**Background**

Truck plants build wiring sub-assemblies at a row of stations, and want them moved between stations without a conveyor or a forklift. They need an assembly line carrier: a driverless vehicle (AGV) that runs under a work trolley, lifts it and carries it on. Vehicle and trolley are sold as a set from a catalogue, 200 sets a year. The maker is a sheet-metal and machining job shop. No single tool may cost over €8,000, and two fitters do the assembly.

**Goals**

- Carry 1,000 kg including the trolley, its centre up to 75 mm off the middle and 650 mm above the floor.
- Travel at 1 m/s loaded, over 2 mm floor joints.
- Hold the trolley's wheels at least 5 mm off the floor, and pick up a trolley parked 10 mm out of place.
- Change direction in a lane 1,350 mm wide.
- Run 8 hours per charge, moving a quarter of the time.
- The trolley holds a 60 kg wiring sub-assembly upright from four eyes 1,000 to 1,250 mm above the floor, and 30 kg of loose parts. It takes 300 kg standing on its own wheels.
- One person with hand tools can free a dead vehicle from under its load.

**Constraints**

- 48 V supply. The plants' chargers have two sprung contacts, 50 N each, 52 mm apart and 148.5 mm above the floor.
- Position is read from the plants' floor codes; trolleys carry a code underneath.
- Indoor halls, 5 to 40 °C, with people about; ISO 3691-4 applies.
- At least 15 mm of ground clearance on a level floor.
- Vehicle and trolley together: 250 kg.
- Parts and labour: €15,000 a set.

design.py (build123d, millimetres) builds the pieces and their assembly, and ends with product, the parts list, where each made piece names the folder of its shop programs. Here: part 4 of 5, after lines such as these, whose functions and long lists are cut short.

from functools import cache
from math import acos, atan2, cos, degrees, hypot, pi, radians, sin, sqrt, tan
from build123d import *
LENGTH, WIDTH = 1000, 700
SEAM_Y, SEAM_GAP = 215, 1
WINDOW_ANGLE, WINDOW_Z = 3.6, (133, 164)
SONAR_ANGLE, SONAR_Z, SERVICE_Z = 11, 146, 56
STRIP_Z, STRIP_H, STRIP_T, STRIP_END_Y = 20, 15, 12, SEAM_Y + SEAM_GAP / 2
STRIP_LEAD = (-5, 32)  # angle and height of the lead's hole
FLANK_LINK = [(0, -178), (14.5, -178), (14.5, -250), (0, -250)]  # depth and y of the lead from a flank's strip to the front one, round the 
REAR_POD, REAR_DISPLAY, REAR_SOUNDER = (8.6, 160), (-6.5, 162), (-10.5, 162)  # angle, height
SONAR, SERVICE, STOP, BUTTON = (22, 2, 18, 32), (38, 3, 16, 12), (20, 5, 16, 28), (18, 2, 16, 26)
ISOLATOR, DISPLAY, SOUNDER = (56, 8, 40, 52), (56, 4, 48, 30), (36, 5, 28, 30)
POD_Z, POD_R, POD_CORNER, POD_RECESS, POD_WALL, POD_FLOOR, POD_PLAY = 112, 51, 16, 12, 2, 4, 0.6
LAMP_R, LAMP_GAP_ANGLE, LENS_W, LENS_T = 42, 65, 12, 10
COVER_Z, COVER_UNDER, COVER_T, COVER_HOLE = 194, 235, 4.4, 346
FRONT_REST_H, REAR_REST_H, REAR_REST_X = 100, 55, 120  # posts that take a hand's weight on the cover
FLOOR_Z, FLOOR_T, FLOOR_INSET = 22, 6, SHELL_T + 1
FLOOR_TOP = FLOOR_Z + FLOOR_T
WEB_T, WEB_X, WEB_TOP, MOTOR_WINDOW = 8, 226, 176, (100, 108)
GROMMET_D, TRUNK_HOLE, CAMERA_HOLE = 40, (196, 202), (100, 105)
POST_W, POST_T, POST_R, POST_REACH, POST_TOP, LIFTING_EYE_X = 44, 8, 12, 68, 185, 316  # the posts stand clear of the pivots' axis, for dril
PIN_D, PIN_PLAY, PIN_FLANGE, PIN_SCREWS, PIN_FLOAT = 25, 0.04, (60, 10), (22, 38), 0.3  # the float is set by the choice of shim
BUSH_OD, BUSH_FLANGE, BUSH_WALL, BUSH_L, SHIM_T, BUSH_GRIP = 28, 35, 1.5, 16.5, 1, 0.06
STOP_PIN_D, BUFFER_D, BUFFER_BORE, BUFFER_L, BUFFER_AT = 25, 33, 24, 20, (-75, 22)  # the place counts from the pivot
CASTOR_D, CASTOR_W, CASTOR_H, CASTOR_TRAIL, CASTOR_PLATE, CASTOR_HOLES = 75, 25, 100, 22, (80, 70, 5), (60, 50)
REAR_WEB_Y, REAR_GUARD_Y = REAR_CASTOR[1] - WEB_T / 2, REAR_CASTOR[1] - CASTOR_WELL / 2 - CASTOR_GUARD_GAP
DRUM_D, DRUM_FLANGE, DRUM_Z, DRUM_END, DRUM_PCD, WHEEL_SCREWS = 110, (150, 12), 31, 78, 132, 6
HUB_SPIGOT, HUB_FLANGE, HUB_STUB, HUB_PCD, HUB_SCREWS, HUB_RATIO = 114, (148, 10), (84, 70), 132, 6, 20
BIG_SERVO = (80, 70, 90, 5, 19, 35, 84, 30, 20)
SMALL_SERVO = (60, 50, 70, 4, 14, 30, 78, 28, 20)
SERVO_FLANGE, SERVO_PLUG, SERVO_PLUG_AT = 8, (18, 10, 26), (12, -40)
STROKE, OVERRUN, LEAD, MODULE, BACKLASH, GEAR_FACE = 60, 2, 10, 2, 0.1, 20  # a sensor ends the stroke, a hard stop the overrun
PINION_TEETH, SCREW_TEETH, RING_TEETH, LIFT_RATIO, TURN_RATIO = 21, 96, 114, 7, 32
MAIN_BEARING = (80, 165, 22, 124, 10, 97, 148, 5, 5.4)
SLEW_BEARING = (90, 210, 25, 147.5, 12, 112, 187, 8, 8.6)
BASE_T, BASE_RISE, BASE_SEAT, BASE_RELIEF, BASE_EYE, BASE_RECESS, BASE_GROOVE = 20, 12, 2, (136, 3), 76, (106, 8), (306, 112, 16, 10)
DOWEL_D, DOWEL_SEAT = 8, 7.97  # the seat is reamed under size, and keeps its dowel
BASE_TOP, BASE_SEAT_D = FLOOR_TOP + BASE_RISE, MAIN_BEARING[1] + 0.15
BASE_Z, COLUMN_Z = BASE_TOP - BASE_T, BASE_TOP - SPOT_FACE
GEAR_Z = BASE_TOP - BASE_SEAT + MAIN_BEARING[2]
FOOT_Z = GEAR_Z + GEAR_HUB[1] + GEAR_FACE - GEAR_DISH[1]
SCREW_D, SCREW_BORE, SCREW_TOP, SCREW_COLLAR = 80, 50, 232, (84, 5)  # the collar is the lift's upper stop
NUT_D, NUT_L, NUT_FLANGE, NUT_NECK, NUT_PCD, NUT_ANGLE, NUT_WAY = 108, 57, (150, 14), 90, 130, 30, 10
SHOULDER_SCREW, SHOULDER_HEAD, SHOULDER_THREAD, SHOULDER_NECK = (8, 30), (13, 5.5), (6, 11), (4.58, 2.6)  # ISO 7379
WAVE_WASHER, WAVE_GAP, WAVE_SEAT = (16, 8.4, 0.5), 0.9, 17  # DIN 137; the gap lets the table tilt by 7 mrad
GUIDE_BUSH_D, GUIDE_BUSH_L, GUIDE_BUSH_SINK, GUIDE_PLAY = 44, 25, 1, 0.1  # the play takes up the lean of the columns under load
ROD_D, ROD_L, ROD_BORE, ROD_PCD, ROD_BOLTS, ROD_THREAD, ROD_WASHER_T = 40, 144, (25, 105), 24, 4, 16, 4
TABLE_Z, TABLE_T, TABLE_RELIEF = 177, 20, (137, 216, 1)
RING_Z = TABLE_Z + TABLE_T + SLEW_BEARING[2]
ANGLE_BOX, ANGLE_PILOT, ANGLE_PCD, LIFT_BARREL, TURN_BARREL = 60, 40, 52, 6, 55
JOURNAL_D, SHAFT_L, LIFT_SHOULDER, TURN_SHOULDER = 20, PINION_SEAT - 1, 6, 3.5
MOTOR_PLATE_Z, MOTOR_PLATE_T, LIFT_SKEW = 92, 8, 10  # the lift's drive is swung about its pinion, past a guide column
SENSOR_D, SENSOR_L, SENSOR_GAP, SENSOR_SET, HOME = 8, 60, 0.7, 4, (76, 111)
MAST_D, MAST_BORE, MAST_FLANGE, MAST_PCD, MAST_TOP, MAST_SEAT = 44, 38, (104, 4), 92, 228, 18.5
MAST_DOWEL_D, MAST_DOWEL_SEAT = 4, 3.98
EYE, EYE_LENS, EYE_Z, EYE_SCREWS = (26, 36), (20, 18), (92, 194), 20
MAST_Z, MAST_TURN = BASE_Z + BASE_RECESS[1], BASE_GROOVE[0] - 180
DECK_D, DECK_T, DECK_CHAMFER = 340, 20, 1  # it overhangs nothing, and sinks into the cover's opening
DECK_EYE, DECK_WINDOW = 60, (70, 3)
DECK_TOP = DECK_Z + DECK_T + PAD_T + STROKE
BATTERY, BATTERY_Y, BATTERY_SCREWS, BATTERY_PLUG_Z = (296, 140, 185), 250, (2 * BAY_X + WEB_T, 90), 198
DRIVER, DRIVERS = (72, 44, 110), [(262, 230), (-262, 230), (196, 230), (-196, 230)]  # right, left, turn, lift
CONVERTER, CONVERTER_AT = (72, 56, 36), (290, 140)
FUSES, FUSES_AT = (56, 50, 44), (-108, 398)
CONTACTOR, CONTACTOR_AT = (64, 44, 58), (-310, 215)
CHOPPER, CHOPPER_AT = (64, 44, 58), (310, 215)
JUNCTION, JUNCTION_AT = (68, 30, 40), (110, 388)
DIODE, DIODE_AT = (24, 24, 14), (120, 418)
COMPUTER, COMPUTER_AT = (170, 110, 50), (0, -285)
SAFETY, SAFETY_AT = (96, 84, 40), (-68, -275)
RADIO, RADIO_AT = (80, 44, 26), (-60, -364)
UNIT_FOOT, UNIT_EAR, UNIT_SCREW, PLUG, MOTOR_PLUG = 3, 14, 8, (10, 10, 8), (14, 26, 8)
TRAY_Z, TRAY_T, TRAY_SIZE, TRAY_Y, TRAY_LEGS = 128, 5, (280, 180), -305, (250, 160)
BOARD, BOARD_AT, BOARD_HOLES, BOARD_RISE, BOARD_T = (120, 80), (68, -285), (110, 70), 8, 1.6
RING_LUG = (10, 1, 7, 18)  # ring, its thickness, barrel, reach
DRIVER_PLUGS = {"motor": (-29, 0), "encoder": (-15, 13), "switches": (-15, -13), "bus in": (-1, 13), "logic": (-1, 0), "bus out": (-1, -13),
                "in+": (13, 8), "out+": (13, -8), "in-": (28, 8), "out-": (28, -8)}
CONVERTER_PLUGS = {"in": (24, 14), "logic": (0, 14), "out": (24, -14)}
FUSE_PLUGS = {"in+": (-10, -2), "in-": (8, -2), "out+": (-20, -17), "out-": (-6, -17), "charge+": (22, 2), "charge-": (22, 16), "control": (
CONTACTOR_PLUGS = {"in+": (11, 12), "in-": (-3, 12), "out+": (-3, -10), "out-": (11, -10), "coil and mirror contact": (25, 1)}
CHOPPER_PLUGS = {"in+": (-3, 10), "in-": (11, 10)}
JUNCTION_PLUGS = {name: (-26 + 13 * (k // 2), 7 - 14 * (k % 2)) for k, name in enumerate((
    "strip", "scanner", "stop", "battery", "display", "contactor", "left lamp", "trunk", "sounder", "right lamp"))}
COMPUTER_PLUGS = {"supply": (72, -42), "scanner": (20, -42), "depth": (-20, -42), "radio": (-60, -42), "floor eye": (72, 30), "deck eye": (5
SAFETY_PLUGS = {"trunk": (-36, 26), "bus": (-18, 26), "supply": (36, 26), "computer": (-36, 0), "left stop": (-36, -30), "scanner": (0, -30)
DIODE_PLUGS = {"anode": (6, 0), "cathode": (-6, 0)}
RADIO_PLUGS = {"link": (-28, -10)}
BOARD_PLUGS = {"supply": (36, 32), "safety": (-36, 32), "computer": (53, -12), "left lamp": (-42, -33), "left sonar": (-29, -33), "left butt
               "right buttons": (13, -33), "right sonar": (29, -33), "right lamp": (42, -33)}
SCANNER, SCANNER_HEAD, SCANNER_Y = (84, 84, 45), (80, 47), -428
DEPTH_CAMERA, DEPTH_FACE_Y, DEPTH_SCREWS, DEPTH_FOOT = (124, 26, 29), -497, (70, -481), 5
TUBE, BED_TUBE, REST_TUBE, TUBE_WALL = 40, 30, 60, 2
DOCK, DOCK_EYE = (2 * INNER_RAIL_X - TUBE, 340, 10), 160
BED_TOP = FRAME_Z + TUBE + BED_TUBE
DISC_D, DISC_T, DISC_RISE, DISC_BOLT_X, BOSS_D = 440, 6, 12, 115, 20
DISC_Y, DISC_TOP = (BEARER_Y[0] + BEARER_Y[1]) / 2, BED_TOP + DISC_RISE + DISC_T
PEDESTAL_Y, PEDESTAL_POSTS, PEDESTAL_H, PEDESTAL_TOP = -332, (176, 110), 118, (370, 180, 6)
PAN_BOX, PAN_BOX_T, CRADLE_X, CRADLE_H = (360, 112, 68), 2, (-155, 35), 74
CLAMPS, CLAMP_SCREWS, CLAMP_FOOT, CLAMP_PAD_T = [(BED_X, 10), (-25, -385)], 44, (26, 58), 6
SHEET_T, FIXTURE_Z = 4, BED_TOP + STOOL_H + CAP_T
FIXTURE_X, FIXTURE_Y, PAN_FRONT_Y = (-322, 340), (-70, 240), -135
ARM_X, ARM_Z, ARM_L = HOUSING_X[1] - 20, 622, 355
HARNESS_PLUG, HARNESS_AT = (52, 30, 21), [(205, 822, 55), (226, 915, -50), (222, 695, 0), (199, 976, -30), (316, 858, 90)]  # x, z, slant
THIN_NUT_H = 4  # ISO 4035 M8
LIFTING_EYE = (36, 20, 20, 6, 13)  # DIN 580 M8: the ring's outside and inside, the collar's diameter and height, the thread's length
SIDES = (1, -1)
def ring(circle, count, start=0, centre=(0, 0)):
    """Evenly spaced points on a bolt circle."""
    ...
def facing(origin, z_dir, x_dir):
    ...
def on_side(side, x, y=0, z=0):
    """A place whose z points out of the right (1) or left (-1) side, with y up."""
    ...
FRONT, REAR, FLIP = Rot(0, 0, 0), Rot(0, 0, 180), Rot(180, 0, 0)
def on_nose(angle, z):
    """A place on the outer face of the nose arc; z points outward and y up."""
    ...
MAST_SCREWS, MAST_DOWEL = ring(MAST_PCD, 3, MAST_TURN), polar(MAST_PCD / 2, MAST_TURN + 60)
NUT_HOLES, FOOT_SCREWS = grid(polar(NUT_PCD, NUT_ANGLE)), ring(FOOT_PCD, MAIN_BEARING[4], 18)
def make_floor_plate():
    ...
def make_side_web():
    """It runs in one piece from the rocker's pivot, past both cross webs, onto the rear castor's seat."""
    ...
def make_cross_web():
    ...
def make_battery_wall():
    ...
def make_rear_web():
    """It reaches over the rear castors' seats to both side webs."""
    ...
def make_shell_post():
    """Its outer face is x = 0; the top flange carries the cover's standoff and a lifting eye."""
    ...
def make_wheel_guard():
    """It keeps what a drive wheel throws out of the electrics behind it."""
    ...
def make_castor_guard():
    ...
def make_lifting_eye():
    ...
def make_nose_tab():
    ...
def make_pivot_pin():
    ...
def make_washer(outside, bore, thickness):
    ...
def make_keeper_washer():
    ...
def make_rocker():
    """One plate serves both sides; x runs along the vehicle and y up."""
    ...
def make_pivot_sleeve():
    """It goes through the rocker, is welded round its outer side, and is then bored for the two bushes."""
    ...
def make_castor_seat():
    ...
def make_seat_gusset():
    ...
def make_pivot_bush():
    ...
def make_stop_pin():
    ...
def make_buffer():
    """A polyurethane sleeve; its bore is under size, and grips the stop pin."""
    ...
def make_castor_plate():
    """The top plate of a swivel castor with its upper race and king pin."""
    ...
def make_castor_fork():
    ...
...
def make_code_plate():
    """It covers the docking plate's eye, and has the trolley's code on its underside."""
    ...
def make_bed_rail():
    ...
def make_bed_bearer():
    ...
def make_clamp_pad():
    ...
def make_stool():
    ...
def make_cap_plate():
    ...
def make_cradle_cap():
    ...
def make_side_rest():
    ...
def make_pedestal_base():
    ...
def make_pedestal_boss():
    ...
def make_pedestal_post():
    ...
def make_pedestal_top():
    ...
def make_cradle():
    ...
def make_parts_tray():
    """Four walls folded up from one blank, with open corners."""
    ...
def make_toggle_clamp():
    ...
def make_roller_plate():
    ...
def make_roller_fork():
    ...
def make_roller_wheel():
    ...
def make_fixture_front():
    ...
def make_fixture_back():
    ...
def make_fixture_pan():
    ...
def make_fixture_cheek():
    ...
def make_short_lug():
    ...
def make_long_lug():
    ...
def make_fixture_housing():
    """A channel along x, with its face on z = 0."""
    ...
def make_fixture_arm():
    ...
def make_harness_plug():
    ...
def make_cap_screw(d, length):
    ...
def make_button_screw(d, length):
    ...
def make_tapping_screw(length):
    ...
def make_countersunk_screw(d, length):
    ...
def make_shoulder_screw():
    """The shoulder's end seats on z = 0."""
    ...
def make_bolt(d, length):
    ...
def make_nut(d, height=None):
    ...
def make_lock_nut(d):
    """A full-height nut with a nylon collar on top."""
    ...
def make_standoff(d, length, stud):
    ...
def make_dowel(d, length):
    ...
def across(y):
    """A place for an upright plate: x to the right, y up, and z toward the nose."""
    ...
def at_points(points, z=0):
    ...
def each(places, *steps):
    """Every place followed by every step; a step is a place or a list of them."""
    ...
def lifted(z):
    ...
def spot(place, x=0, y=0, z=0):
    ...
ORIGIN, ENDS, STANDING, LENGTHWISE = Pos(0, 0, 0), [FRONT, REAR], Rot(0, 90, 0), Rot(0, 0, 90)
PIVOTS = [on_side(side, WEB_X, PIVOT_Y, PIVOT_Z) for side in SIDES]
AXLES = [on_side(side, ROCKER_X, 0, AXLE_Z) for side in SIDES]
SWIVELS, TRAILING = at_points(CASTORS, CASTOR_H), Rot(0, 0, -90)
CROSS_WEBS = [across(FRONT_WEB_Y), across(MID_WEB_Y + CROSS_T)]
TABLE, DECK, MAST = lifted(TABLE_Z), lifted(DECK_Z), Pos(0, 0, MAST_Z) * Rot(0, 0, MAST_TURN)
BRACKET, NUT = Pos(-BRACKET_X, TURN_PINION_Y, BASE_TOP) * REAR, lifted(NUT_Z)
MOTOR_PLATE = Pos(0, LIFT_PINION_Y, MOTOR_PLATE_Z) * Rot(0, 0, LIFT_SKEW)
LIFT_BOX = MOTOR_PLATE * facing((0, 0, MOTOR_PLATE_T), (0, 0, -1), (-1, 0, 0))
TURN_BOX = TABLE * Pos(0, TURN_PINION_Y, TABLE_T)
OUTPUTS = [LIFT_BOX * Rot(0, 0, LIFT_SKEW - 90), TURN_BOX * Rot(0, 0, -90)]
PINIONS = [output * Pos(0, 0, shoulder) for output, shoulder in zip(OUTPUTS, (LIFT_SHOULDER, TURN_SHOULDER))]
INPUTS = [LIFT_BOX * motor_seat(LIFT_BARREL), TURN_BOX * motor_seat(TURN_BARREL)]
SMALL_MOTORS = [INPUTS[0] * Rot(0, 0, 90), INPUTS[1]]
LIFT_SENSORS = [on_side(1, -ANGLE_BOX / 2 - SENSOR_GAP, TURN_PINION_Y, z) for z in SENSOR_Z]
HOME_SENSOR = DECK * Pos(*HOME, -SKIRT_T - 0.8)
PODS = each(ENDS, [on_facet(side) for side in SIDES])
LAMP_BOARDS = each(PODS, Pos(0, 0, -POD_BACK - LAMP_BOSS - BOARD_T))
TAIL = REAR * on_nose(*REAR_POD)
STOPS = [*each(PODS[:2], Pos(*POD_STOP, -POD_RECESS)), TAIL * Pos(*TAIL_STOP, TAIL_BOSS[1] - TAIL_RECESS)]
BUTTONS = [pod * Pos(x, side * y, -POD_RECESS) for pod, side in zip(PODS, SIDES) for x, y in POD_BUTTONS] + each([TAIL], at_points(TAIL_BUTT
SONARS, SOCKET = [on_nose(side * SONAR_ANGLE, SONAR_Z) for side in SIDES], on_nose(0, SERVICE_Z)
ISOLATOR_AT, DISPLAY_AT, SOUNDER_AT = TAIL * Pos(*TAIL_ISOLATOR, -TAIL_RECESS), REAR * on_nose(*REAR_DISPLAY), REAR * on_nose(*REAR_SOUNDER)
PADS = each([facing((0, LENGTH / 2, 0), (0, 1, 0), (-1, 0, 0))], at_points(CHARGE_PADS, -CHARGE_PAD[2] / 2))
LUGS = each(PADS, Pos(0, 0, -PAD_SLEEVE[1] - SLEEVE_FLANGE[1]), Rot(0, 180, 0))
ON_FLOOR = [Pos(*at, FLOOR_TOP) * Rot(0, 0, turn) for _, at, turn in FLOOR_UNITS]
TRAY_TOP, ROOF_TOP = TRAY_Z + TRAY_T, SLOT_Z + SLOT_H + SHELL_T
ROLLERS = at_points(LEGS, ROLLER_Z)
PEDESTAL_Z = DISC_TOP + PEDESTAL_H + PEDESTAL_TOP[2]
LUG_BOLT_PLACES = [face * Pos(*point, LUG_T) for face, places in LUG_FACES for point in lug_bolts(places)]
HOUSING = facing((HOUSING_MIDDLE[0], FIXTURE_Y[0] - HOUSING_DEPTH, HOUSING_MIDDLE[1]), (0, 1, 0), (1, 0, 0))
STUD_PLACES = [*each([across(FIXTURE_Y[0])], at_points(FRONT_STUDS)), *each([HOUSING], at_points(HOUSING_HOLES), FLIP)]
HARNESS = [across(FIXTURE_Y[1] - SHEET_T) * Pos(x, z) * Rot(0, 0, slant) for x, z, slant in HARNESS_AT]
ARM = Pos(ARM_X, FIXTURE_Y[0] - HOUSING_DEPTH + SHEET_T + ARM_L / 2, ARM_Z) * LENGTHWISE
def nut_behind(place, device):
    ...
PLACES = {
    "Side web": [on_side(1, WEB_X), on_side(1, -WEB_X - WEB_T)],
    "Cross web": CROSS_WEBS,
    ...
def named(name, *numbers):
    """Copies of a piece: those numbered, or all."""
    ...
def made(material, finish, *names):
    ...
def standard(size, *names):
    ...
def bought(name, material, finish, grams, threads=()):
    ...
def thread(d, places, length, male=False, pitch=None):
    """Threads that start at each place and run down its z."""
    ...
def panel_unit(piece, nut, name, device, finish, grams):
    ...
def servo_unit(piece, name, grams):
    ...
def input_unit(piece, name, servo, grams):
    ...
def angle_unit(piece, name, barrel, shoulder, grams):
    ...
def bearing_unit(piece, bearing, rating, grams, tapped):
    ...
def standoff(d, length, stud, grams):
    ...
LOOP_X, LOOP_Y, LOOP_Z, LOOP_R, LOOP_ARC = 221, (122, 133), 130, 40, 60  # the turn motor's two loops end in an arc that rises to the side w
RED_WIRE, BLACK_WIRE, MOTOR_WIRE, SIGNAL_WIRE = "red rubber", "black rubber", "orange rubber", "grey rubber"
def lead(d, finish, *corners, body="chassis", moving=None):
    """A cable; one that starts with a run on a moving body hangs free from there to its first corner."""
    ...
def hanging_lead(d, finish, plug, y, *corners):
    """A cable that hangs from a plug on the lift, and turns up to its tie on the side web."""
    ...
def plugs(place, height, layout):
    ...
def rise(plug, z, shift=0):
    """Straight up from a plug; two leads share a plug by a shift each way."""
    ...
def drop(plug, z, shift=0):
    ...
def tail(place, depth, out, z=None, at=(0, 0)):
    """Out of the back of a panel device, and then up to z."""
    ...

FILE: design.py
def power_leads(drivers, fuses, contactor, converter):
    right, left, turn, lift = drivers
    diode, chopper = plugs(ON_FLOOR[9], DIODE[2] + PLUG[2], DIODE_PLUGS), plugs(ON_FLOOR[10], CHOPPER[2] + PLUG[2], CHOPPER_PLUGS)
    minus, plus = (spot(lug, 0, RING_LUG[3], RING_LUG[2] / 2) for lug in LUGS)
    leads = [lead(5, BLACK_WIRE, *rise(fuses["control"], 140), (-30, 385, 226), (215, 366, 226), (272, 280, 222), (272, 190, 222), *drop(converter["in"], 222)),
             lead(5, RED_WIRE, *rise(plus, 196), (plus[0], 428, 196), (80, 428, 140), *drop(diode["anode"], 140)),
             lead(5, RED_WIRE, *rise(diode["cathode"], 128), (60, 408, 128), *drop(fuses["charge+"], 128)),
             lead(5, BLACK_WIRE, *rise(minus, 196), (minus[0], 428, 196), (minus[0], 414, 138), *drop(fuses["charge-"], 138))]
    for side, wire, sign in zip(SIDES, (RED_WIRE, BLACK_WIRE), "+-"):
        x, y, z = -60 - 10 * side, BATTERY_Y + BATTERY[1] / 2 + 12, BATTERY_PLUG_Z
        inlet, outlet, feed, across_z = "in" + sign, "out" + sign, 188 - 4 * side, 224 + 4 * side
        leads += [
            lead(6, wire, (x, y, z), (x, y + 24, z), *tail(ISOLATOR_AT, ISOLATOR[3], 14, at=(10 * side, 10))[::-1]),
            lead(6, wire, spot(ISOLATOR_AT, 10 * side, -10, -ISOLATOR[3]), *drop(fuses[inlet], REAR_POD[1] - 10)),
            lead(6, wire, *rise(fuses[outlet], feed), (-215, 381, feed), (contactor[inlet][0], 315, feed), (contactor[inlet][0], 270, feed - 26),
                 *drop(contactor[inlet], feed - 26)),
            lead(6, wire, *rise(lift[outlet], across_z), (lift[outlet][0], 338, across_z), (turn[inlet][0], 338, across_z), *drop(turn[inlet], across_z)),
            *[lead(6, wire, *rise(a[outlet], z), *drop(b[inlet], z)) for a, b, z in ((contactor, left, 168), (left, lift, 186), (turn, right, 186), (right, chopper, 168))]]
    # The drivers' 24 V logic supply, whose cable also carries the two brake releases from the tail buttons
    leads += [lead(4, BLACK_WIRE, *rise(converter["logic"], 190), *drop(right["logic"], 190, 2.5)),
              *[lead(4, BLACK_WIRE, *rise(a["logic"], 194, -2.5), *drop(b["logic"], 194, -2.5)) for a, b in ((right, turn), (lift, left))],
              lead(4, BLACK_WIRE, *rise(turn["logic"], 229, 2.5), (166, 231.5, 229), (166, 345, 229), (-166, 345, 229), (-166, 231.5, 229), *drop(lift["logic"], 229, 2.5))]
    for button, out, z, x in zip(BUTTONS[4:], (14, 26), (200, 206), (left["logic"][0] + 2.5, left["logic"][0] - 2.5)):
        leads.append(lead(3, BLACK_WIRE, *tail(button, BUTTON[3], out, z), (x, 340, z), *drop((x, *left["logic"][1:]), z, 2.5)))
    return leads


def axis_leads(drivers):
    """Motor and brake, encoder and switch leads of the four axes, and the bus from driver to driver."""
    right, left, turn, lift = drivers
    plug_x, plug_z = SERVO_PLUG_AT
    leads = [*[lead(4, SIGNAL_WIRE, *rise(a["bus out"], 184), *drop(b["bus in"], 184)) for a, b in ((left, lift), (turn, right))],
             lead(4, SIGNAL_WIRE, *rise(lift["bus out"], 222), (-174, 262, 222), (-174, 345, 222), (174, 345, 222), (174, 262, 222), *drop(turn["bus in"], 222))]
    for side, hand, axle, driver in zip(SIDES, ("right", "left"), AXLES, drivers):
        for name, d, wire, way, z in (("motor", 11, MOTOR_WIRE, 1, 200), ("encoder", 5, SIGNAL_WIRE, -1, 214)):
            start = spot(axle, side * way * plug_x, BIG_SERVO[0] / 2 + SERVO_PLUG[1], plug_z)
            leads.append(lead(d, wire, (driver[name][0], 110, z), *drop(driver[name], z), moving=(f"{hand} rocker", *rise(start, start[2] + 4))))
    # The turn motor's leads are high-flex cable. They hang from their plugs in upright U loops, which roll through the stroke without twisting.
    for name, d, wire, way, x, z, tied in (("motor", 8, MOTOR_WIRE, 1, 178, 193, LOOP_Y[0]), ("encoder", 5, SIGNAL_WIRE, -1, 186, 201, LOOP_Y[1])):
        first, second = (spot(at, side * way * plug_x, (SMALL_SERVO[0] + SERVO_PLUG[1]) / 2, plug_z - SERVO_PLUG[2] / 2) for side, at in zip(SIDES, SMALL_MOTORS))
        y = first[1] - (x + first[0]) * tan(radians(LIFT_SKEW))
        leads.append(lead(d, wire, first, (-x, y, first[2]), (-x, y + 30, z), (-x, 60, z), (lift[name][0], 110, z), *drop(lift[name], z)))
        leads.append(hanging_lead(d, wire, second, tied, (LOOP_X, tied, z), (turn[name][0], 156, z), *drop(turn[name], z)))
    for sensor, y, z, shift in zip(LIFT_SENSORS, (138, 120), (199, 207), (-2.5, 2.5)):
        x = lift["switches"][0]
        leads.append(lead(4, SIGNAL_WIRE, *tail(sensor, SENSOR_L, 30), (x, y, spot(sensor)[2]), (x, y, z), *drop(lift["switches"], z, shift)))
    home = spot(HOME_SENSOR, z=-SENSOR_L)
    leads.append(lead(3, SIGNAL_WIRE, (232, 85, 218 - STROKE / 2), (232, 128, 218 - STROKE / 2), (turn["switches"][0], 155, 203), *drop(turn["switches"], 203),
                      moving=("lift", *rise(home, 218), (150, home[1], 218), (150, 85, 218))))
    return leads


def control_leads(drivers, contactor, converter):
    junction, computer = plugs(ON_FLOOR[7], JUNCTION[2] + PLUG[2], JUNCTION_PLUGS), plugs(ON_FLOOR[8], COMPUTER[2] + PLUG[2], COMPUTER_PLUGS)
    safety, radio = plugs(Pos(*SAFETY_AT, TRAY_TOP), SAFETY[2] + PLUG[2], SAFETY_PLUGS), plugs(Pos(*RADIO_AT, TRAY_TOP), RADIO[2] + PLUG[2], RADIO_PLUGS)
    board = plugs(Pos(*BOARD_AT, TRAY_TOP + BOARD_RISE), BOARD_T + 6, BOARD_PLUGS)
    x, low, lamp = TRUNK_HOLE[0], 108, (-LAMP_R, 0)
    rear_scanner, battery = spot(ON_FLOOR[12], -20, SCANNER[1] / 2 + 2, 30 + PLUG[2] / 2), (-60, BATTERY_Y + BATTERY[1] / 2 + 12, BATTERY_PLUG_Z + 5)
    scanner = [(side * 20, SCANNER_Y + (SCANNER[1] + PLUG[1]) / 2, FLOOR_TOP + 30) for side in SIDES]
    depth, socket = (-50, DEPTH_FACE_Y + DEPTH_CAMERA[1], sum(WINDOW_Z) / 2), tail(SOCKET, SERVICE[3], 14)
    leads = [
        lead(6, BLACK_WIRE, *rise(converter["out"], 224), (250, 20, 224), (x, -110, 213), (x, -240, 213), *drop(board["supply"], 213)),
        lead(8, SIGNAL_WIRE, *rise(safety["trunk"], 213), (-x, -245, 213), (-x, 190, 213), (-222, 232, 213), (-222, 372, 213), (60, 372, 213), *drop(junction["trunk"], 213)),
        lead(4, SIGNAL_WIRE, *rise(safety["bus"], 203), (-x - 9, -228, 208), (-x - 9, 180, 208), (-232, 205, 208), *drop(drivers[1]["bus in"], 208)),
        lead(4, BLACK_WIRE, *rise(board["safety"], 198), *drop(safety["supply"], 198)),
        lead(5, BLACK_WIRE, *rise(board["computer"], 170), (162, -297, 170), (162, -297, low), *drop(computer["supply"], low)),
        lead(4, SIGNAL_WIRE, *rise(safety["computer"], 196), (-155, -275, 196), (-155, -275, low), *drop(computer["bus"], low)),
        lead(4, SIGNAL_WIRE, *rise(radio["link"], 184), (-162, -374, 184), (-162, -374, low), *drop(computer["radio"], low)),
        lead(4, SIGNAL_WIRE, scanner[0], (20, -360, scanner[0][2]), (20, -360, low), *drop(computer["scanner"], low)),
        lead(4, SIGNAL_WIRE, scanner[1], (-20, -360, scanner[1][2]), (-20, -360, 118), (-150, -355, 118), (-150, -355, 204), *drop(safety["scanner"], 204)),
        lead(4, SIGNAL_WIRE, depth, (-50, -408, depth[2]), (-50, -408, low), *drop(computer["depth"], low)),
        lead(4, SIGNAL_WIRE, *socket, (75, *socket[1][1:]), (75, -370, SERVICE_Z), (75, -370, low), *drop(computer["service"], low)),
        lead(3, BLACK_WIRE, *tail(on_nose(*STRIP_LEAD), 0, 88, 198), *drop(safety["strip"], 198)),
        *[lead(3, BLACK_WIRE, *[(side * (WIDTH / 2 - inset), y, STRIP_LEAD[1]) for inset, y in FLANK_LINK]) for side in SIDES],
        lead(3, BLACK_WIRE, *tail(REAR * on_nose(*STRIP_LEAD), 0, 78, 98), *drop(junction["strip"], 98)),
        lead(4, SIGNAL_WIRE, *rise(rear_scanner, 100), *drop(junction["scanner"], 100)),
        lead(4, SIGNAL_WIRE, battery, (battery[0], 362, battery[2]), (40, 362, 190), *drop(junction["battery"], 190)),
        lead(4, BLACK_WIRE, *rise(junction["contactor"], 205), (0, 378, 205), (-150, 378, 205), (-290, 300, 188), (CONTACTOR_AT[0], 275, 130),
             *drop(contactor["coil and mirror contact"], 130)),
        lead(4, SIGNAL_WIRE, *tail(STOPS[2], STOP[3], 26, 208), (0, 402, 208), *drop(junction["stop"], 208)),
        lead(4, SIGNAL_WIRE, *tail(DISPLAY_AT, DISPLAY[3], 20), *drop(junction["display"], REAR_DISPLAY[1])),
        lead(4, BLACK_WIRE, *tail(SOUNDER_AT, SOUNDER[3], 20, 192), *drop(junction["sounder"], 192)),
        lead(3, BLACK_WIRE, *tail(LAMP_BOARDS[2], 6, 14, 216, lamp), (60, 410, 216), *drop(junction["left lamp"], 216)),
        lead(3, BLACK_WIRE, *tail(LAMP_BOARDS[3], 6, 14, 140, lamp), *drop(junction["right lamp"], 140))]
    for k, (hand, z) in enumerate((("right", 176), ("left", 210))):
        leads += [
            lead(4, SIGNAL_WIRE, *tail(STOPS[k], STOP[3], 15, 230), *drop(safety[f"{hand} stop"], 230)),
            lead(3, BLACK_WIRE, *tail(LAMP_BOARDS[k], 6, 14, z, lamp), *drop(board[f"{hand} lamp"], z)),
            lead(4, SIGNAL_WIRE, *tail(SONARS[k], SONAR[3], 30, z + 5), *drop(board[f"{hand} sonar"], z + 5)),
            *[lead(4, SIGNAL_WIRE, *tail(BUTTONS[2 * k + n], BUTTON[3], 14 + 14 * n, z + 10 + 5 * n), *drop(board[f"{hand} buttons"], z + 10 + 5 * n, 4 * n - 2)) for n in (0, 1)]]
    for name, side, start in (("floor eye", -1, [(-15, EYE_Z[0])]), ("deck eye", 1, [(0, EYE_Z[1] - EYE[1] / 2), (0, 160), (-15, 130)])):
        down_the_mast = [spot(MAST, r, 3 * side, z - MAST_Z) for r, z in (*start, (-15, 66), (-34, 33), (-BASE_GROOVE[1], 33), (-BASE_GROOVE[1], 70))]
        through_the_web = [(CAMERA_HOLE[0] - 3 * side, y, CAMERA_HOLE[1]) for y in (-170, -228)]
        leads.append(lead(3.5, BLACK_WIRE, *down_the_mast, *through_the_web, *drop(computer[name], CAMERA_HOLE[1])))
    return leads


def harness_leads():
    """The loom that hangs in the fixture, from plug to plug and on to the cheek."""
    def end(k, side, out=25):
        return [spot(HARNESS[k], side * (HARNESS_PLUG[0] / 2 + reach), 0, HARNESS_PLUG[2] / 2) for reach in (0, out)]

    cheek = FIXTURE_X[0] + SHEET_T
    return [lead(8, BLACK_WIRE, *end(3, -1), (60, 200, 1040), (-40, 190, 1030), (-160, 190, 960), (cheek, 190, 960), body="trolley"),
            lead(6, BLACK_WIRE, *end(1, -1, 12), (150, 190, 985), (30, 170, 1005), (-140, 170, 930), (cheek, 170, 930), body="trolley"),
            lead(4, BLACK_WIRE, *end(1, 1, 16), *end(0, 1, 16)[::-1], body="trolley"),
            lead(4, RED_WIRE, *end(0, -1), (150, 215, 740), *end(2, -1)[::-1], body="trolley"),
            lead(4, BLACK_WIRE, *end(4, 1), (280, 215, 950), *end(1, 1, 30)[::-1], body="trolley"),
            lead(5, BLACK_WIRE, *end(2, 1), (300, 200, 790), (290, 190, 930), *end(3, 1)[::-1], body="trolley")]


def cables():
    drivers = [plugs(place, DRIVER[2] + PLUG[2], DRIVER_PLUGS) for place in PLACES["Servo driver"]]
    converter, fuses, contactor = (plugs(place, size[2] + PLUG[2], layout)
                                   for place, size, layout in zip(ON_FLOOR[4:], (CONVERTER, FUSES, CONTACTOR), (CONVERTER_PLUGS, FUSE_PLUGS, CONTACTOR_PLUGS)))
    return power_leads(drivers, fuses, contactor, converter) + axis_leads(drivers) + control_leads(drivers, contactor, converter) + harness_leads()


if __name__ == "__main__":
    assembly = Compound(children=[
        Pos(0, 0, FLOOR_Z) * make_floor_plate(),  # Floor plate-1
        *[at * make_side_web() for at in PLACES["Side web"]],  # Side web
        *[at * make_cross_web() for at in CROSS_WEBS],  # Cross web
        *[at * make_battery_wall() for at in PLACES["Battery wall"]],  # Battery wall
        across(REAR_WEB_Y + WEB_T) * make_rear_web(),  # Rear web-1
        *[at * make_shell_post() for at in PLACES["Shell post"]],  # Shell post
        *[at * make_nose_tab() for at in PLACES["Nose tab"]],  # Nose tab
        *[at * make_wheel_guard() for at in PLACES["Wheel guard"]],  # Wheel guard
        *[at * make_castor_guard() for at in PLACES["Castor guard"]],  # Castor guard
        *[at * make_lifting_eye() for at in PLACES["Lifting eye"]],  # Lifting eye
        *[at * make_nut(8, THIN_NUT_H) for at in PLACES["Eye nut"]],  # Eye nut
        *[at * make_grommet() for at in PLACES["Grommet"]],  # Grommet
        *[at * make_pivot_pin() for at in PIVOTS],  # Pivot pin
        *[at * make_cap_screw(6, 10) for at in PLACES["Pin screw"]],  # Pin screw
        *[at * make_washer(BUSH_FLANGE, PIN_D, SHIM_T) for at in PLACES["Pivot shim"]],  # Pivot shim
        *[at * make_pivot_bush() for at in PLACES["Pivot bush"]],  # Pivot bush
        *[at * make_keeper_washer() for at in PLACES["Keeper washer"]],  # Keeper washer
        *[at * make_cap_screw(10, 16) for at in PLACES["Keeper screw"]],  # Keeper screw
        *[at * make_stop_pin() for at in PLACES["Stop pin"]],  # Stop pin
        *[at * make_buffer() for at in PLACES["Buffer"]],  # Buffer
        *[at * make_rocker() for at in PLACES["Rocker"]],  # Rocker
        *[at * make_pivot_sleeve() for at in PLACES["Pivot sleeve"]],  # Pivot sleeve
        *[at * make_castor_seat() for at in SWIVELS],  # Castor seat
        *[at * make_seat_gusset() for at in PLACES["Seat gusset"]],  # Seat gusset
        *[at * make_castor_plate() for at in SWIVELS],  # Castor plate
        *[at * make_castor_fork() for at in PLACES["Castor fork"]],  # Castor fork
        *[at * make_castor_wheels() for at in PLACES["Castor wheels"]],  # Castor wheels
        *[at * make_cap_screw(8, 14) for at in PLACES["Castor screw"]],  # Castor screw
        *[at * make_hub_housing() for at in AXLES],  # Hub housing
        *[at * make_hub_drum() for at in AXLES],  # Hub drum
        *[at * make_input_shaft(BIG_SERVO, HUB_STUB[1] - 1) for at in AXLES],  # Hub input
        *[at * collar_screw(BIG_SERVO) * make_cap_screw(4, 10) for at in AXLES],  # Hub collar screw
        *[at * make_cap_screw(6, 12) for at in PLACES["Hub screw"]],  # Hub screw
        *[at * make_servo_stator(BIG_SERVO) for at in AXLES],  # Drive motor stator
        *[at * make_servo_rotor(BIG_SERVO) for at in AXLES],  # Drive motor rotor
        *[at * make_servo_brake(BIG_SERVO) for at in AXLES],  # Drive motor brake
        *[at * make_servo_encoder(BIG_SERVO) for at in AXLES],  # Drive motor encoder
        *[at * make_cap_screw(5, 16) for at in PLACES["Drive motor screw"]],  # Drive motor screw
        *[at * make_wheel_core() for at in PLACES["Wheel core"]],  # Wheel core
        *[at * make_wheel_tread() for at in PLACES["Wheel core"]],  # Wheel tread
        *[at * make_cap_screw(8, 30) for at in PLACES["Wheel screw"]],  # Wheel screw
        Pos(0, 0, BASE_Z) * make_lift_base(),  # Lift base-1
        Pos(*MAST_DOWEL, MAST_Z - MAST_FLANGE[1]) * make_dowel(MAST_DOWEL_D, 10),  # Mast dowel-1
        MAST * make_camera_mast(),  # Camera mast-1
        MAST * Pos(0, 0, -MAST_FLANGE[1]) * make_deck_window(),  # Floor window-1
        *[at * make_code_camera() for at in PLACES["Code camera"]],  # Code camera
        *[at * make_cap_screw(3, 10) for at in PLACES["Camera screw"]],  # Camera screw
        *[at * make_button_screw(4, 10) for at in PLACES["Mast screw"]],  # Mast screw
        Pos(0, 0, BASE_TOP - BASE_SEAT) * make_bearing_outer(MAIN_BEARING),  # Main bearing outer ring-1
        Pos(0, 0, BASE_TOP - BASE_SEAT) * make_bearing_inner(MAIN_BEARING, True),  # Main bearing inner ring-1
        *[at * make_cap_screw(5, 25) for at in PLACES["Main bearing screw"]],  # Main bearing screw
        Pos(0, 0, GEAR_Z) * make_screw_gear(),  # Screw gear-1
        *[at * make_cap_screw(5, 20) for at in PLACES["Gear screw"]],  # Gear screw
        Pos(0, 0, FOOT_Z) * make_ball_screw(),  # Ball screw-1
        *[at * make_cap_screw(5, 20) for at in PLACES["Foot screw"]],  # Foot screw
        *[at * make_guide_column() for at in PLACES["Guide column"]],  # Guide column
        *[at * make_washer(GUIDE_BUSH_D + BUSH_GRIP, ROD_D, GUIDE_BUSH_L) for at in PLACES["Guide bush"]],  # Guide bush
        *[at * make_cap_screw(6, 20) for at in PLACES["Column screw"]],  # Column screw
        *[at * make_guide_rod() for at in PLACES["Guide rod"]],  # Guide rod
        *[at * make_rod_washer() for at in PLACES["Rod washer"]],  # Rod washer
        *[at * make_cap_screw(8, 35) for at in PLACES["Rod screw"]],  # Rod screw
        *[at * make_motor_pillar() for at in PLACES["Motor pillar"]],  # Motor pillar
        MOTOR_PLATE * make_motor_plate(),  # Motor plate-1
        *[at * make_cap_screw(8, 80) for at in PLACES["Pillar screw"]],  # Pillar screw
        LIFT_BOX * make_angle_gearbox(LIFT_BARREL),  # Lift gearbox-1
        INPUTS[0] * make_input_shaft(SMALL_SERVO, 44),  # Lift input-1
        INPUTS[0] * collar_screw(SMALL_SERVO) * make_cap_screw(4, 10),  # Lift collar screw-1
        OUTPUTS[0] * make_output_shaft(LIFT_BARREL, LIFT_SHOULDER),  # Lift output-1
        *[at * make_cap_screw(5, 16) for at in PLACES["Lift gearbox screw"]],  # Lift gearbox screw
        TURN_BOX * make_angle_gearbox(TURN_BARREL),  # Turn gearbox-1
        INPUTS[1] * make_input_shaft(SMALL_SERVO, 44),  # Turn input-1
        INPUTS[1] * collar_screw(SMALL_SERVO) * make_cap_screw(4, 10),  # Turn collar screw-1
        OUTPUTS[1] * make_output_shaft(TURN_BARREL, TURN_SHOULDER),  # Turn output-1
        *[at * make_cap_screw(5, 16) for at in PLACES["Turn gearbox screw"]],  # Turn gearbox screw
        lifted(TABLE_Z + TABLE_T) * make_turn_plate(),  # Turn plate-1
        *[at * make_cap_screw(6, 20) for at in PLACES["Turn plate screw"]],  # Turn plate screw
        *[at * make_dowel(DOWEL_D, 16) for at in PLACES["Turn plate dowel"]],  # Turn plate dowel
        *[at * make_key() for at in PLACES["Key"]],  # Key
        *[at * make_pinion() for at in PINIONS],  # Pinion
        *[at * make_end_washer() for at in PLACES["End washer"]],  # End washer
        *[at * make_button_screw(5, 12) for at in PLACES["End screw"]],  # End screw
        *[at * make_servo_stator(SMALL_SERVO) for at in SMALL_MOTORS],  # Servo stator
        *[at * make_servo_rotor(SMALL_SERVO, cranked=True) for at in SMALL_MOTORS],  # Servo rotor
        *[at * make_servo_brake(SMALL_SERVO) for at in SMALL_MOTORS],  # Servo brake
        *[at * make_servo_encoder(SMALL_SERVO, cranked=True) for at in SMALL_MOTORS],  # Servo encoder
        *[at * make_cap_screw(4, 16) for at in PLACES["Servo screw"]],  # Servo screw
        BRACKET * make_sensor_bracket(),  # Sensor bracket-1
        *[at * make_cap_screw(5, 12) for at in PLACES["Bracket screw"]],  # Bracket screw
        *[at * make_proximity_sensor() for at in PLACES["Proximity sensor"]],  # Proximity sensor
        *[at * make_nut(8, THIN_NUT_H) for at in PLACES["Sensor nut"]],  # Sensor nut
        TABLE * make_lift_table(),  # Lift table-1
        NUT * make_ball_nut(),  # Ball nut-1
        NUT * make_tilt_ring(),  # Tilt ring-1
        *[at * make_washer(*WAVE_WASHER) for at in PLACES["Wave washer"]],  # Wave washer
        *[at * make_shoulder_screw() for at in PLACES["Nut screw"]],  # Nut screw
        lifted(TABLE_Z + TABLE_T) * make_centring_ring(),  # Centring ring-1
        lifted(TABLE_Z + TABLE_T) * Rot(0, 0, 15) * make_bearing_inner(SLEW_BEARING, False),  # Slewing bearing inner ring-1
        lifted(RING_Z) * FLIP * make_bearing_outer(SLEW_BEARING),  # Slewing bearing outer ring-1
        *[at * make_cap_screw(8, 35) for at in PLACES["Slew screw"]],  # Slew screw
        lifted(RING_Z) * make_ring_gear(),  # Ring gear-1
        *[at * make_cap_screw(8, 25) for at in PLACES["Ring gear screw"]],  # Ring gear screw
        DECK * make_skirt(),  # Skirt-1
        DECK * make_deck(),  # Deck-1
        *[at * make_dowel(DOWEL_D, 20) for at in PLACES["Deck dowel"]],  # Deck dowel
        *[at * make_cap_screw(8, 20) for at in PLACES["Deck screw"]],  # Deck screw
        *[at * make_deck_pad() for at in PLACES["Deck pad"]],  # Deck pad
        DECK * Pos(0, 0, DECK_T - DECK_WINDOW[1]) * make_deck_window(),  # Deck window-1
        *[at * make_locating_cone() for at in PLACES["Locating cone"]],  # Locating cone
        *[at * make_countersunk_screw(8, 30) for at in PLACES["Cone screw"]],  # Cone screw
        FRONT * make_front_shell(),  # Front shell-1
        REAR * make_rear_shell(),  # Rear shell-1
        *[at * make_side_panel() for at in PLACES["Side panel"]],  # Side panel
        *[at * make_button_screw(5, 10) for at in PLACES["Shell screw"]],  # Shell screw
        *[at * make_slot_shelf() for at in PLACES["Slot shelf"]],  # Slot shelf
        *[at * make_slot_wall() for at in PLACES["Slot wall"]],  # Slot wall
        ORIGIN * make_top_cover(),  # Top cover-1
        ORIGIN * make_cover_seal(),  # Cover seal-1
        *[at * make_standoff(5, COVER_UNDER - POST_TOP, 6) for at in PLACES["Cover standoff"]],  # Cover standoff
        *[at * make_button_screw(5, 10) for at in PLACES["Cover screw"]],  # Cover screw
        *[at * make_contact_strip() for at in ENDS],  # Contact strip
        *[at * make_flank_strip() for at in PLACES["Flank strip"]],  # Flank strip
        PODS[0] * make_right_control_pod(),  # Right control pod-1
        PODS[1] * make_left_control_pod(),  # Left control pod-1
        *[at * make_lamp_pod() for at in PLACES["Lamp pod"]],  # Lamp pod
        *[at * make_tapping_screw(9.5) for at in PLACES["Pod screw"]],  # Pod screw
        TAIL * make_tail_pod(),  # Tail pod-1
        *[at * make_tapping_screw(9.5) for at in PLACES["Tail pod screw"]],  # Tail pod screw
        *[at * make_lamp_lens() for at in PLACES["Lamp lens"]],  # Lamp lens
        *[at * make_lamp_board() for at in LAMP_BOARDS],  # Lamp board
        *[at * make_tapping_screw(9.5) for at in PLACES["Lamp screw"]],  # Lamp screw
        *[at * make_panel_device(STOP, 12) for at in STOPS],  # Stop button
        *[at * make_stop_head() for at in STOPS],  # Stop head
        *[at * make_panel_nut(STOP) for at in PLACES["Stop nut"]],  # Stop nut
        *[at * make_panel_device(BUTTON, 12) for at in BUTTONS[:5]],  # Push button
        *[at * make_button_cap() for at in BUTTONS[:5]],  # Button cap
        *[at * make_panel_nut(BUTTON) for at in PLACES["Button nut"]],  # Button nut
        BUTTONS[5] * make_panel_device(BUTTON, 12),  # Tow switch-1
        BUTTONS[5] * make_button_cap(),  # Tow cap-1
        BUTTONS[5] * Pos(0, 0, -POD_FLOOR) * FLIP * make_panel_nut(BUTTON),  # Tow nut-1
        *[at * make_panel_device(SONAR) for at in SONARS],  # Sonar
        *[at * make_panel_nut(SONAR) for at in PLACES["Sonar nut"]],  # Sonar nut

        SOCKET * make_panel_device(SERVICE),  # Service socket-1
        nut_behind(SOCKET, SERVICE) * make_panel_nut(SERVICE),  # Socket nut-1
        ISOLATOR_AT * make_panel_device(ISOLATOR, 12),  # Isolator-1
        ISOLATOR_AT * make_isolator_knob(),  # Isolator knob-1
        ISOLATOR_AT * Pos(0, 0, -POD_FLOOR) * FLIP * make_panel_nut(ISOLATOR),  # Isolator nut-1
        DISPLAY_AT * make_panel_device(DISPLAY),  # Display-1
        nut_behind(DISPLAY_AT, DISPLAY) * make_panel_nut(DISPLAY),  # Display nut-1
        SOUNDER_AT * make_panel_device(SOUNDER),  # Sounder-1
        nut_behind(SOUNDER_AT, SOUNDER) * make_panel_nut(SOUNDER),  # Sounder nut-1
        Pos(0, 0, ROOF_TOP) * make_depth_camera(),  # Depth camera-1
        *[at * make_cap_screw(3, 8) for at in PLACES["Depth camera screw"]],  # Depth camera screw
        REAR * Pos(0, 0, ROOF_TOP) * make_charge_block(),  # Charge block-1
        *[at * make_cap_screw(3, 8) for at in PLACES["Charge block screw"]],  # Charge block screw
        *[at * make_charge_pad() for at in PADS],  # Charge pad
        *[at * make_countersunk_screw(5, 35) for at in PLACES["Pad screw"]],  # Pad screw
        *[at * make_pad_sleeve() for at in PADS],  # Pad sleeve
        *[at * make_ring_lug() for at in LUGS],  # Ring lug
        *[at * make_nut(5) for at in PLACES["Lug nut"]],  # Lug nut
        *[at * make_unit(DRIVER, DRIVER_PLUGS, 7) for at in PLACES["Servo driver"]],  # Servo driver
        ON_FLOOR[4] * make_unit(CONVERTER, CONVERTER_PLUGS, 7),  # Converter-1
        ON_FLOOR[5] * make_unit(FUSES, FUSE_PLUGS),  # Fuse block-1
        ON_FLOOR[6] * make_unit(CONTACTOR, CONTACTOR_PLUGS),  # Contactor-1
        ON_FLOOR[7] * make_unit(JUNCTION, JUNCTION_PLUGS),  # Junction box-1
        ON_FLOOR[8] * make_unit(COMPUTER, COMPUTER_PLUGS, 15),  # Computer-1
        *[at * make_scanner() for at in PLACES["Laser scanner"]],  # Laser scanner
        ON_FLOOR[9] * make_unit(DIODE, DIODE_PLUGS),  # Charge diode-1
        ON_FLOOR[10] * make_unit(CHOPPER, CHOPPER_PLUGS, 7),  # Brake chopper-1
        *[at * make_cap_screw(4, 8) for at in PLACES["Unit screw"]],  # Unit screw
        Pos(0, BATTERY_Y, FLOOR_TOP) * make_battery(),  # Battery-1
        *[at * make_cap_screw(4, 10) for at in PLACES["Battery screw"]],  # Battery screw
        *[at * make_standoff(5, TRAY_Z - FLOOR_TOP, 6) for at in PLACES["Panel standoff"]],  # Panel standoff
        Pos(0, 0, TRAY_Z) * make_electronics_panel(),  # Electronics panel-1
        *[at * make_standoff(5, FRONT_REST_H, 12) for at in PLACES["Front cover rest"]],  # Front cover rest
        *[at * make_standoff(4, REAR_REST_H, 6) for at in PLACES["Rear cover rest"]],  # Rear cover rest
        Pos(*SAFETY_AT, TRAY_TOP) * make_unit(SAFETY, SAFETY_PLUGS),  # Safety controller-1
        Pos(*RADIO_AT, TRAY_TOP) * make_unit(RADIO, RADIO_PLUGS),  # Radio-1
        *[at * make_cap_screw(4, 8) for at in PLACES["Controller screw"]],  # Controller screw
        *[at * make_standoff(3, BOARD_RISE, 6) for at in PLACES["Board standoff"]],  # Board standoff
        Pos(*BOARD_AT, TRAY_TOP + BOARD_RISE) * make_io_board(),  # IO board-1
        *[at * make_cap_screw(3, 6) for at in PLACES["Board screw"]],  # Board screw
        Pos(0, 0, DECK_TOP) * make_docking_plate(),  # Docking plate-1
        Pos(0, 0, DECK_TOP + DOCK[2]) * make_code_plate(),  # Code plate-1
        *[at * make_side_rail() for at in PLACES["Side rail"]],  # Side rail
        *[at * make_end_rail() for at in PLACES["End rail"]],  # End rail
        *[at * make_inner_rail() for at in PLACES["Inner rail"]],  # Inner rail
        *[at * make_cross_rail() for at in PLACES["Cross rail"]],  # Cross rail
        *[at * make_leg() for at in PLACES["Leg"]],  # Leg
        *[at * make_leg_gusset() for at in PLACES["Leg gusset"]],  # Leg gusset
        *[at * make_foot_plate() for at in ROLLERS],  # Foot plate
        *[at * make_roller_plate() for at in ROLLERS],  # Trolley castor plate
        *[at * make_roller_fork() for at in PLACES["Trolley castor fork"]],  # Trolley castor fork
        *[at * make_roller_wheel() for at in PLACES["Trolley castor fork"]],  # Trolley castor wheel
        *[at * make_bolt(8, 20) for at in PLACES["Foot bolt"]],  # Foot bolt
        *[at * make_lock_nut(8) for at in PLACES["Foot nut"]],  # Foot nut
        *[at * make_bed_rail() for at in PLACES["Bed rail"]],  # Bed rail
        *[at * make_bed_bearer() for at in PLACES["Bed bearer"]],  # Bed bearer
        *[at * make_stool() for at in PLACES["Stool"]],  # Stool
        *[at * make_cap_plate() for at in PLACES["Cap plate"]],  # Cap plate
        *[at * make_side_rest() for at in PLACES["Side rest"]],  # Side rest
        *[at * make_tube_plug(BED_TUBE) for at in PLACES["Rail plug"]],  # Rail plug
        *[at * make_tube_plug(REST_TUBE) for at in PLACES["Rest plug"]],  # Rest plug
        Pos(*CLAMPS[0], BED_TOP) * make_clamp_pad(),  # Clamp pad-1
        *[at * make_pedestal_boss() for at in PLACES["Pedestal boss"]],  # Pedestal boss
        Pos(0, 0, BED_TOP + DISC_RISE) * make_pedestal_base(),  # Pedestal base-1
        *[at * make_bolt(8, 16) for at in PLACES["Pedestal bolt"]],  # Pedestal bolt
        *[at * make_pedestal_post() for at in PLACES["Pedestal post"]],  # Pedestal post
        Pos(0, PEDESTAL_Y, DISC_TOP + PEDESTAL_H) * make_pedestal_top(),  # Pedestal top-1
        Pos(0, PEDESTAL_Y + (PEDESTAL_TOP[1] - PAN_BOX[1]) / 2 - 2, PEDESTAL_Z) * make_parts_tray(),  # Parts tray-1
        *[at * make_cradle() for at in PLACES["Cradle"]],  # Cradle
        *[at * make_cradle_cap() for at in PLACES["Cradle cap"]],  # Cradle cap
        *[at * make_toggle_clamp() for at in PLACES["Toggle clamp"]],  # Toggle clamp
        *[at * make_cap_screw(4, 8) for at in PLACES["Clamp screw"]],  # Clamp screw
        Pos(0, 0, FIXTURE_Z) * make_fixture_pan(),  # Fixture pan-1
        across(FIXTURE_Y[0] + SHEET_T) * make_fixture_front(),  # Fixture front-1
        across(FIXTURE_Y[1]) * make_fixture_back(),  # Fixture back-1
        on_side(1, FIXTURE_X[0], FIXTURE_Y[0] + SHEET_T, FIXTURE_Z + SHEET_T) * make_fixture_cheek(),  # Fixture cheek-1
        HOUSING * make_fixture_housing(),  # Fixture housing-1
        ARM * make_fixture_arm(),  # Fixture arm-1
        ARM * on_side(1, ARM_L / 2) * make_tube_plug(BED_TUBE),  # Arm plug-1
        *[at * make_cap_screw(8, 12) for at in PLACES["Fixture screw"]],  # Fixture screw
        *[at * make_short_lug() for at in PLACES["Short lug"]],  # Short lug
        *[at * make_long_lug() for at in PLACES["Long lug"]],  # Long lug
        *[at * make_bolt(10, 25) for at in LUG_BOLT_PLACES],  # Lug bolt
        *[at * make_bolt(10, 16) for at in STUD_PLACES],  # Stud bolt
        *[at * make_nut(10) for at in PLACES["Fixture nut"]],  # Fixture nut
        *[at * make_harness_plug() for at in HARNESS[:2]],  # White harness plug
        HARNESS[2] * make_harness_plug(),  # Red harness plug-1
        *[at * make_harness_plug() for at in HARNESS[3:]],  # Pink harness plug
        *[at * make_cap_screw(4, 25) for at in PLACES["Harness screw"]],  # Harness screw
    ])

    STEEL, SHEET, ALLOY = "mild steel S235", "aluminium 5052-H32", "aluminium 6061-T6"
    WHITE, YELLOW, BLACK, GREY = "#eceaf0 paint", "#e8cf12 paint", "#17181b paint", "dark grey paint"
    CASTOR = f"twin-wheel AGV swivel castor, top plate 80 x 70, {CASTOR_D} x {CASTOR_W} polyurethane, 500 kg"
    ROLLER = "swivel castor, top plate 100 x 85, 100 x 32 polyurethane, 150 kg"
    HUB = f"planetary wheel-hub gearbox {HUB_RATIO}:1, 150 N m, 8 kN radial"
    BALL_SCREW = f"hollow ball screw {SCREW_D} x {LEAD} with foot, stop collar and flanged nut, static 150 kN"
    STOP_BUTTON, PUSH_BUTTON = "latching emergency stop switch M16, head 30, 2 NC, 24 V 3 A", "momentary push switch M16, flush cap, 24 V 3 A"
    TOW_SWITCH = "latching push switch M16, push on and push off, flush cap, 24 V 3 A"
    MAIN_SWITCH = "battery isolator switch, two poles, 60 V 100 A"
    HARNESS_PLUGS = ["White harness plug-1", "White harness plug-2", "Red harness plug-1", "Pink harness plug-1", "Pink harness plug-2"]
    POD_COPIES = ["Right control pod-1", "Left control pod-1", *named("Lamp pod")]
    ARMS = {"right rocker": "Rocker-1", "left rocker": "Rocker-2"}
    HANDS, CORNERS = {1: "right", 2: "left"}, range(1, 5)
    LIFT_MESH, TURN_MESH = SCREW_TEETH / PINION_TEETH, RING_TEETH / PINION_TEETH

    product = {
        "name": "Assembly-line carrier AGV with its trolley",
        "yearly": 200,
        "pieces": {
            **made("structural steel S355", GREY, "Floor plate", "Lift base"), **made(STEEL, GREY, "Wheel guard", "Castor guard"),
            **made(STEEL, GREY, "Side web", "Cross web", "Battery wall", "Rear web", "Shell post", "Nose tab", "Stop pin", "Rocker", "Pivot sleeve", "Castor seat", "Seat gusset"),
            **made(STEEL, "zinc steel", "Keeper washer", "End washer", "Rod washer", "Sensor bracket", "Motor pillar"),
            **made("alloy steel 42CrMo4", "steel", "Pivot pin", "Screw gear", "Ring gear"),
            **made("case-hardening steel 16MnCr5", "steel", "Pinion"),
            **made("steel C45", "steel", "Guide rod", "Tilt ring"),
            **made("steel C45", "blackened steel", "Locating cone"),
            **made("cast iron", "cast iron", "Wheel core"),
            **made("TPU", "#1c1c1c rubber", "Wheel tread"), **made("rubber", "#1c1c1c rubber", "Deck pad"),
            **made(ALLOY, "aluminium", "Guide column", "Motor plate", "Turn plate", "Lift table", "Centring ring", "Deck"),
            **made(SHEET, WHITE, "Front shell", "Rear shell", "Side panel", "Slot shelf", "Slot wall", "Code plate"),
            **made(SHEET, "#1b1d2b paint", "Skirt"),
            **made(SHEET, "aluminium", "Electronics panel"),
            **made("ABS", "#45464f plastic", "Top cover"),
            **made("PA12", "#f0eeee plastic", "Right control pod", "Left control pod", "Lamp pod", "Tail pod"),
            **made("ASA", "black plastic", "Camera mast"),
            **made("PA12", "black plastic", "Charge block"),
            **made("acrylic", "#ff6a50 plastic", "Lamp lens"),
            **made("acrylic", "clear", "Deck window"), "Floor window": {"folder": "deck_window", "material": "acrylic", "finish": "clear"},
            **made("copper", "copper", "Charge pad", "Pad sleeve"),
            **made("FR4", "green", "IO board", "Lamp board"),
            **made(STEEL, YELLOW, "Docking plate", "Side rail", "End rail", "Inner rail", "Cross rail", "Leg", "Leg gusset", "Foot plate", "Bed rail", "Bed bearer",
                   "Stool", "Cap plate", "Side rest", "Clamp pad", "Pedestal boss"),
            **made(SHEET, YELLOW, "Pedestal base", "Pedestal top", "Parts tray", "Cradle cap"), **made(ALLOY, YELLOW, "Pedestal post", "Cradle"),
            **made(SHEET, BLACK, "Fixture pan", "Fixture front", "Fixture back", "Fixture cheek", "Fixture housing"), **made(ALLOY, BLACK, "Fixture arm"),
            **made(STEEL, BLACK, "Short lug", "Long lug"),

            "Grommet": bought("rubber grommet for a 40 mm hole, 40 x 34, 6 mm panel", "rubber", "black rubber", 9),
            "Lifting eye": bought("eye bolt DIN580 M8, 140 kg, steel C15E, zinc-plated", "forged steel C15E", "zinc steel", 47, thread(8, [ORIGIN], LIFTING_EYE[4], True)),
            "Cover seal": bought("self-adhesive closed-cell foam tape 6 x 2", "foam", "black rubber", 8),
            "Pivot shim": bought("shim ring 25 x 35 x 1, steel, DIN 988", "steel", "steel", 4),
            "Pivot bush": bought("flanged composite bush 25 x 28 x 16.5, flange 35", "steel", "bronze", 20),
            "Guide bush": bought("wrapped composite bush 40 x 44 x 25", "steel", "bronze", 50),
            "Buffer": bought(f"polyurethane sleeve, 90 Shore A, bore {BUFFER_BORE}, {BUFFER_L} long", "rubber", "black rubber", 10),
            "Castor plate": bought(CASTOR, "zinc steel", "zinc steel", 330), "Castor fork": bought(CASTOR, "zinc steel", "zinc steel", 340),
            "Castor wheels": bought(CASTOR, "rubber", "#8a2a20 rubber", 640),
            "Trolley castor plate": bought(ROLLER, "zinc steel", "zinc steel", 295), "Trolley castor fork": bought(ROLLER, "zinc steel", "zinc steel", 304),
            "Trolley castor wheel": bought(ROLLER, "rubber", "#2c5862 rubber", 198),
            "Hub housing": bought(HUB, "steel", "black paint", 3100, thread(5, each(at_points(ring(BIG_SERVO[2], 4, 45)), FLIP), 12)),
            "Hub drum": bought(HUB, "steel", "black paint", 2300, thread(8, at_points(ring(DRUM_PCD, WHEEL_SCREWS), DRUM_Z + DRUM_FLANGE[1]), DRUM_FLANGE[1])),
            **input_unit("Hub", HUB, BIG_SERVO, 190),
            **servo_unit("Drive motor", "servo motor 48 V 750 W, 80 mm frame, 2.4 N m, with 4 N m brake and encoder", (1900, 700, 650, 150)),
            **servo_unit("Servo", "servo motor 48 V 400 W, 60 mm frame, 1.27 N m, with 1.5 N m brake, encoder and a hexagon socket in its rear shaft end", (1000, 350, 450, 100)),
            **angle_unit("Lift", f"right-angle hypoid gearbox 60 mm, {LIFT_RATIO}:1, 20 N m", LIFT_BARREL, LIFT_SHOULDER, (950, 105)),
            **angle_unit("Turn", f"right-angle planetary gearbox 60 mm, {TURN_RATIO}:1, 44 N m, 70 N m peak, 3.2 kN radial", TURN_BARREL, TURN_SHOULDER, (1650, 220)),
            **bearing_unit("Main bearing", MAIN_BEARING, 50.9, (1479, 1121), True),
            **bearing_unit("Slewing bearing", SLEW_BEARING, 76.8, (3041, 1859), False),
            "Ball screw": bought(BALL_SCREW, "steel", "steel", 4950), "Ball nut": bought(BALL_SCREW, "steel", "steel", 2800, thread(6, at_points(NUT_HOLES), NUT_FLANGE[1])),
            "Key": bought("parallel key DIN6885 A 5 x 5 x 25, steel C45", "steel", "steel", 5),
            "Nut screw": bought("shoulder screw 8 x 30, M6, ISO 7379, 12.9", "alloy steel 12.9", "blackened steel", 19,
                                thread(6, [Pos(0, 0, -SHOULDER_NECK[1])], SHOULDER_THREAD[1] - SHOULDER_NECK[1], True)),
            "Proximity sensor": bought("inductive proximity sensor M8 x 60, 1.5 mm on all metals, 24 V PNP", "brass", "nickel", 18,
                                       thread(SENSOR_D, [ORIGIN], SENSOR_L, True, 1)),
            "Code camera": bought("code-reading camera with ring light, USB 5 V 2 W, focus 50 to 110 mm, case to 75 degrees C", "aluminium", "black paint", 60,
                                  thread(3, [facing((EYE[0] / 2, 0, side * EYE_SCREWS / 2), (1, 0, 0), (0, 1, 0)) for side in SIDES], 6)),
            "Contact strip": bought(f"safety contact strip {STRIP_H} x {STRIP_T}, self-adhesive, 24 V", "rubber", "black rubber", 186),
            "Flank strip": bought(f"straight safety contact strip {STRIP_H} x {STRIP_T} x {2 * SEAM_Y - SEAM_GAP} with a plug in its lead, self-adhesive, 24 V",
                                  "rubber", "black rubber", 74),
            **panel_unit("Stop button", "Stop nut", STOP_BUTTON, STOP, "black plastic", 10), "Stop head": bought(STOP_BUTTON, "PA6", "#b0142c plastic", 6),
            **panel_unit("Push button", "Button nut", PUSH_BUTTON, BUTTON, "black plastic", 10), "Button cap": bought(PUSH_BUTTON, "PA6", "black plastic", 2),
            **panel_unit("Tow switch", "Tow nut", TOW_SWITCH, BUTTON, "black plastic", 10), "Tow cap": bought(TOW_SWITCH, "PA6", "yellow plastic", 2),
            **panel_unit("Sonar", "Sonar nut", "ultrasonic sensor M18, 24 V", SONAR, "black plastic", 25),
            **panel_unit("Service socket", "Socket nut", "M12 Ethernet panel socket, M16 thread, with cap and moulded lead", SERVICE, "#d8cc14 plastic", 25),
            **panel_unit("Isolator", "Isolator nut", MAIN_SWITCH, ISOLATOR, "black plastic", 160), "Isolator knob": bought(MAIN_SWITCH, "PA6", "red plastic", 10),
            **panel_unit("Display", "Display nut", "round panel display 48 mm, 24 V 1 W", DISPLAY, "black plastic", 60),
            **panel_unit("Sounder", "Sounder nut", "panel sounder 28 mm, 24 V 1 W", SOUNDER, "black plastic", 30),
            "Depth camera": bought("stereo depth camera, USB 5 V 3 W", "aluminium", "#26283a paint", 125),
            "Laser scanner": bought("safety laser scanner 24 V 4 W, 275 degrees", "PC", "black plastic", 670),
            "Servo driver": bought("servo driver 48 V 20 A, 60 A peak, 24 V logic, with brake output, brake release input, safe stop 1 and safely limited speed", "aluminium", "black paint", 480),
            "Converter": bought("DC converter 48 V to 24 V 150 W", "aluminium", "aluminium", 280),
            "Charge diode": bought("blocking diode module 100 V 40 A on an insulated base", "aluminium", "black plastic", 30),
            "Ring lug": bought("ring terminal M5 for 6 mm2", "copper", "tin", 2),
            "Fuse block": bought("fuse block 58 V: 60 A drives, 30 A charge, 5 A control", "PA6", "black plastic", 160),
            "Contactor": bought("contactor, two poles, 48 V 100 A, coil 24 V, with mirror contact, precharge relay and 10 ohm resistor", "PA6", "black plastic", 380),
            "Brake chopper": bought("brake chopper 56 V with its 2 ohm resistor, 50 W, 1.5 kW for 2 s", "aluminium", "aluminium", 300),
            "Junction box": bought("passive junction box, ten plugs, 24 V 4 A", "PA6", "grey plastic", 85),
            "Computer": bought("fanless navigation computer 24 V 25 W", "aluminium", "aluminium", 1100),
            "Safety controller": bought("safety controller 24 V 5 W", "PC", "yellow plastic", 300),
            "Radio": bought("wireless client, USB 5 V 3 W, with inner aerial", "PC", "grey plastic", 110),
            "Battery": bought("lithium iron phosphate battery 48 V 30 Ah with fuse, protection board, thermistor and charge gauge on CAN", "steel", "blue paint", 13000),
            "Cover standoff": standoff(5, COVER_UNDER - POST_TOP, 6, 23), "Panel standoff": standoff(5, TRAY_Z - FLOOR_TOP, 6, 46),
            "Board standoff": standoff(3, BOARD_RISE, 6, 2), "Front cover rest": standoff(5, FRONT_REST_H, 12, 47), "Rear cover rest": standoff(4, REAR_REST_H, 6, 20),
            **{piece: bought(f"{colour} end plug for square tube {size} x {size} x {TUBE_WALL}", "LDPE", f"{shade} plastic", grams) for piece, size, colour, shade, grams in (
                ("Rail plug", BED_TUBE, "yellow", "#e8cf12", 4), ("Rest plug", REST_TUBE, "yellow", "#e8cf12", 14), ("Arm plug", BED_TUBE, "black", "black", 4))},
            "Toggle clamp": bought("upright toggle clamp 1 kN", "zinc steel", "#5a2a20 paint", 170),
            **{f"{colour} harness plug": bought(f"{colour.lower()} harness plug, 24 ways", "PA6", f"{shade} plastic", 30)
               for colour, shade in (("White", "#e6e2ee"), ("Red", "#c81e3c"), ("Pink", "#e08aa8"))},

            **standard("ISO4762 M3x6", "Board screw"), **standard("ISO4762 M3x8", "Depth camera screw", "Charge block screw"), **standard("ISO4762 M3x10", "Camera screw"),
            **standard("ISO4762 M4x8", "Unit screw", "Controller screw", "Clamp screw"), **standard("ISO4762 M4x10", "Battery screw"),
            **standard("ISO7380 M4x10", "Mast screw"), **standard("ISO4762 M4x16", "Servo screw"), **standard("ISO4762 M4x25", "Harness screw"),
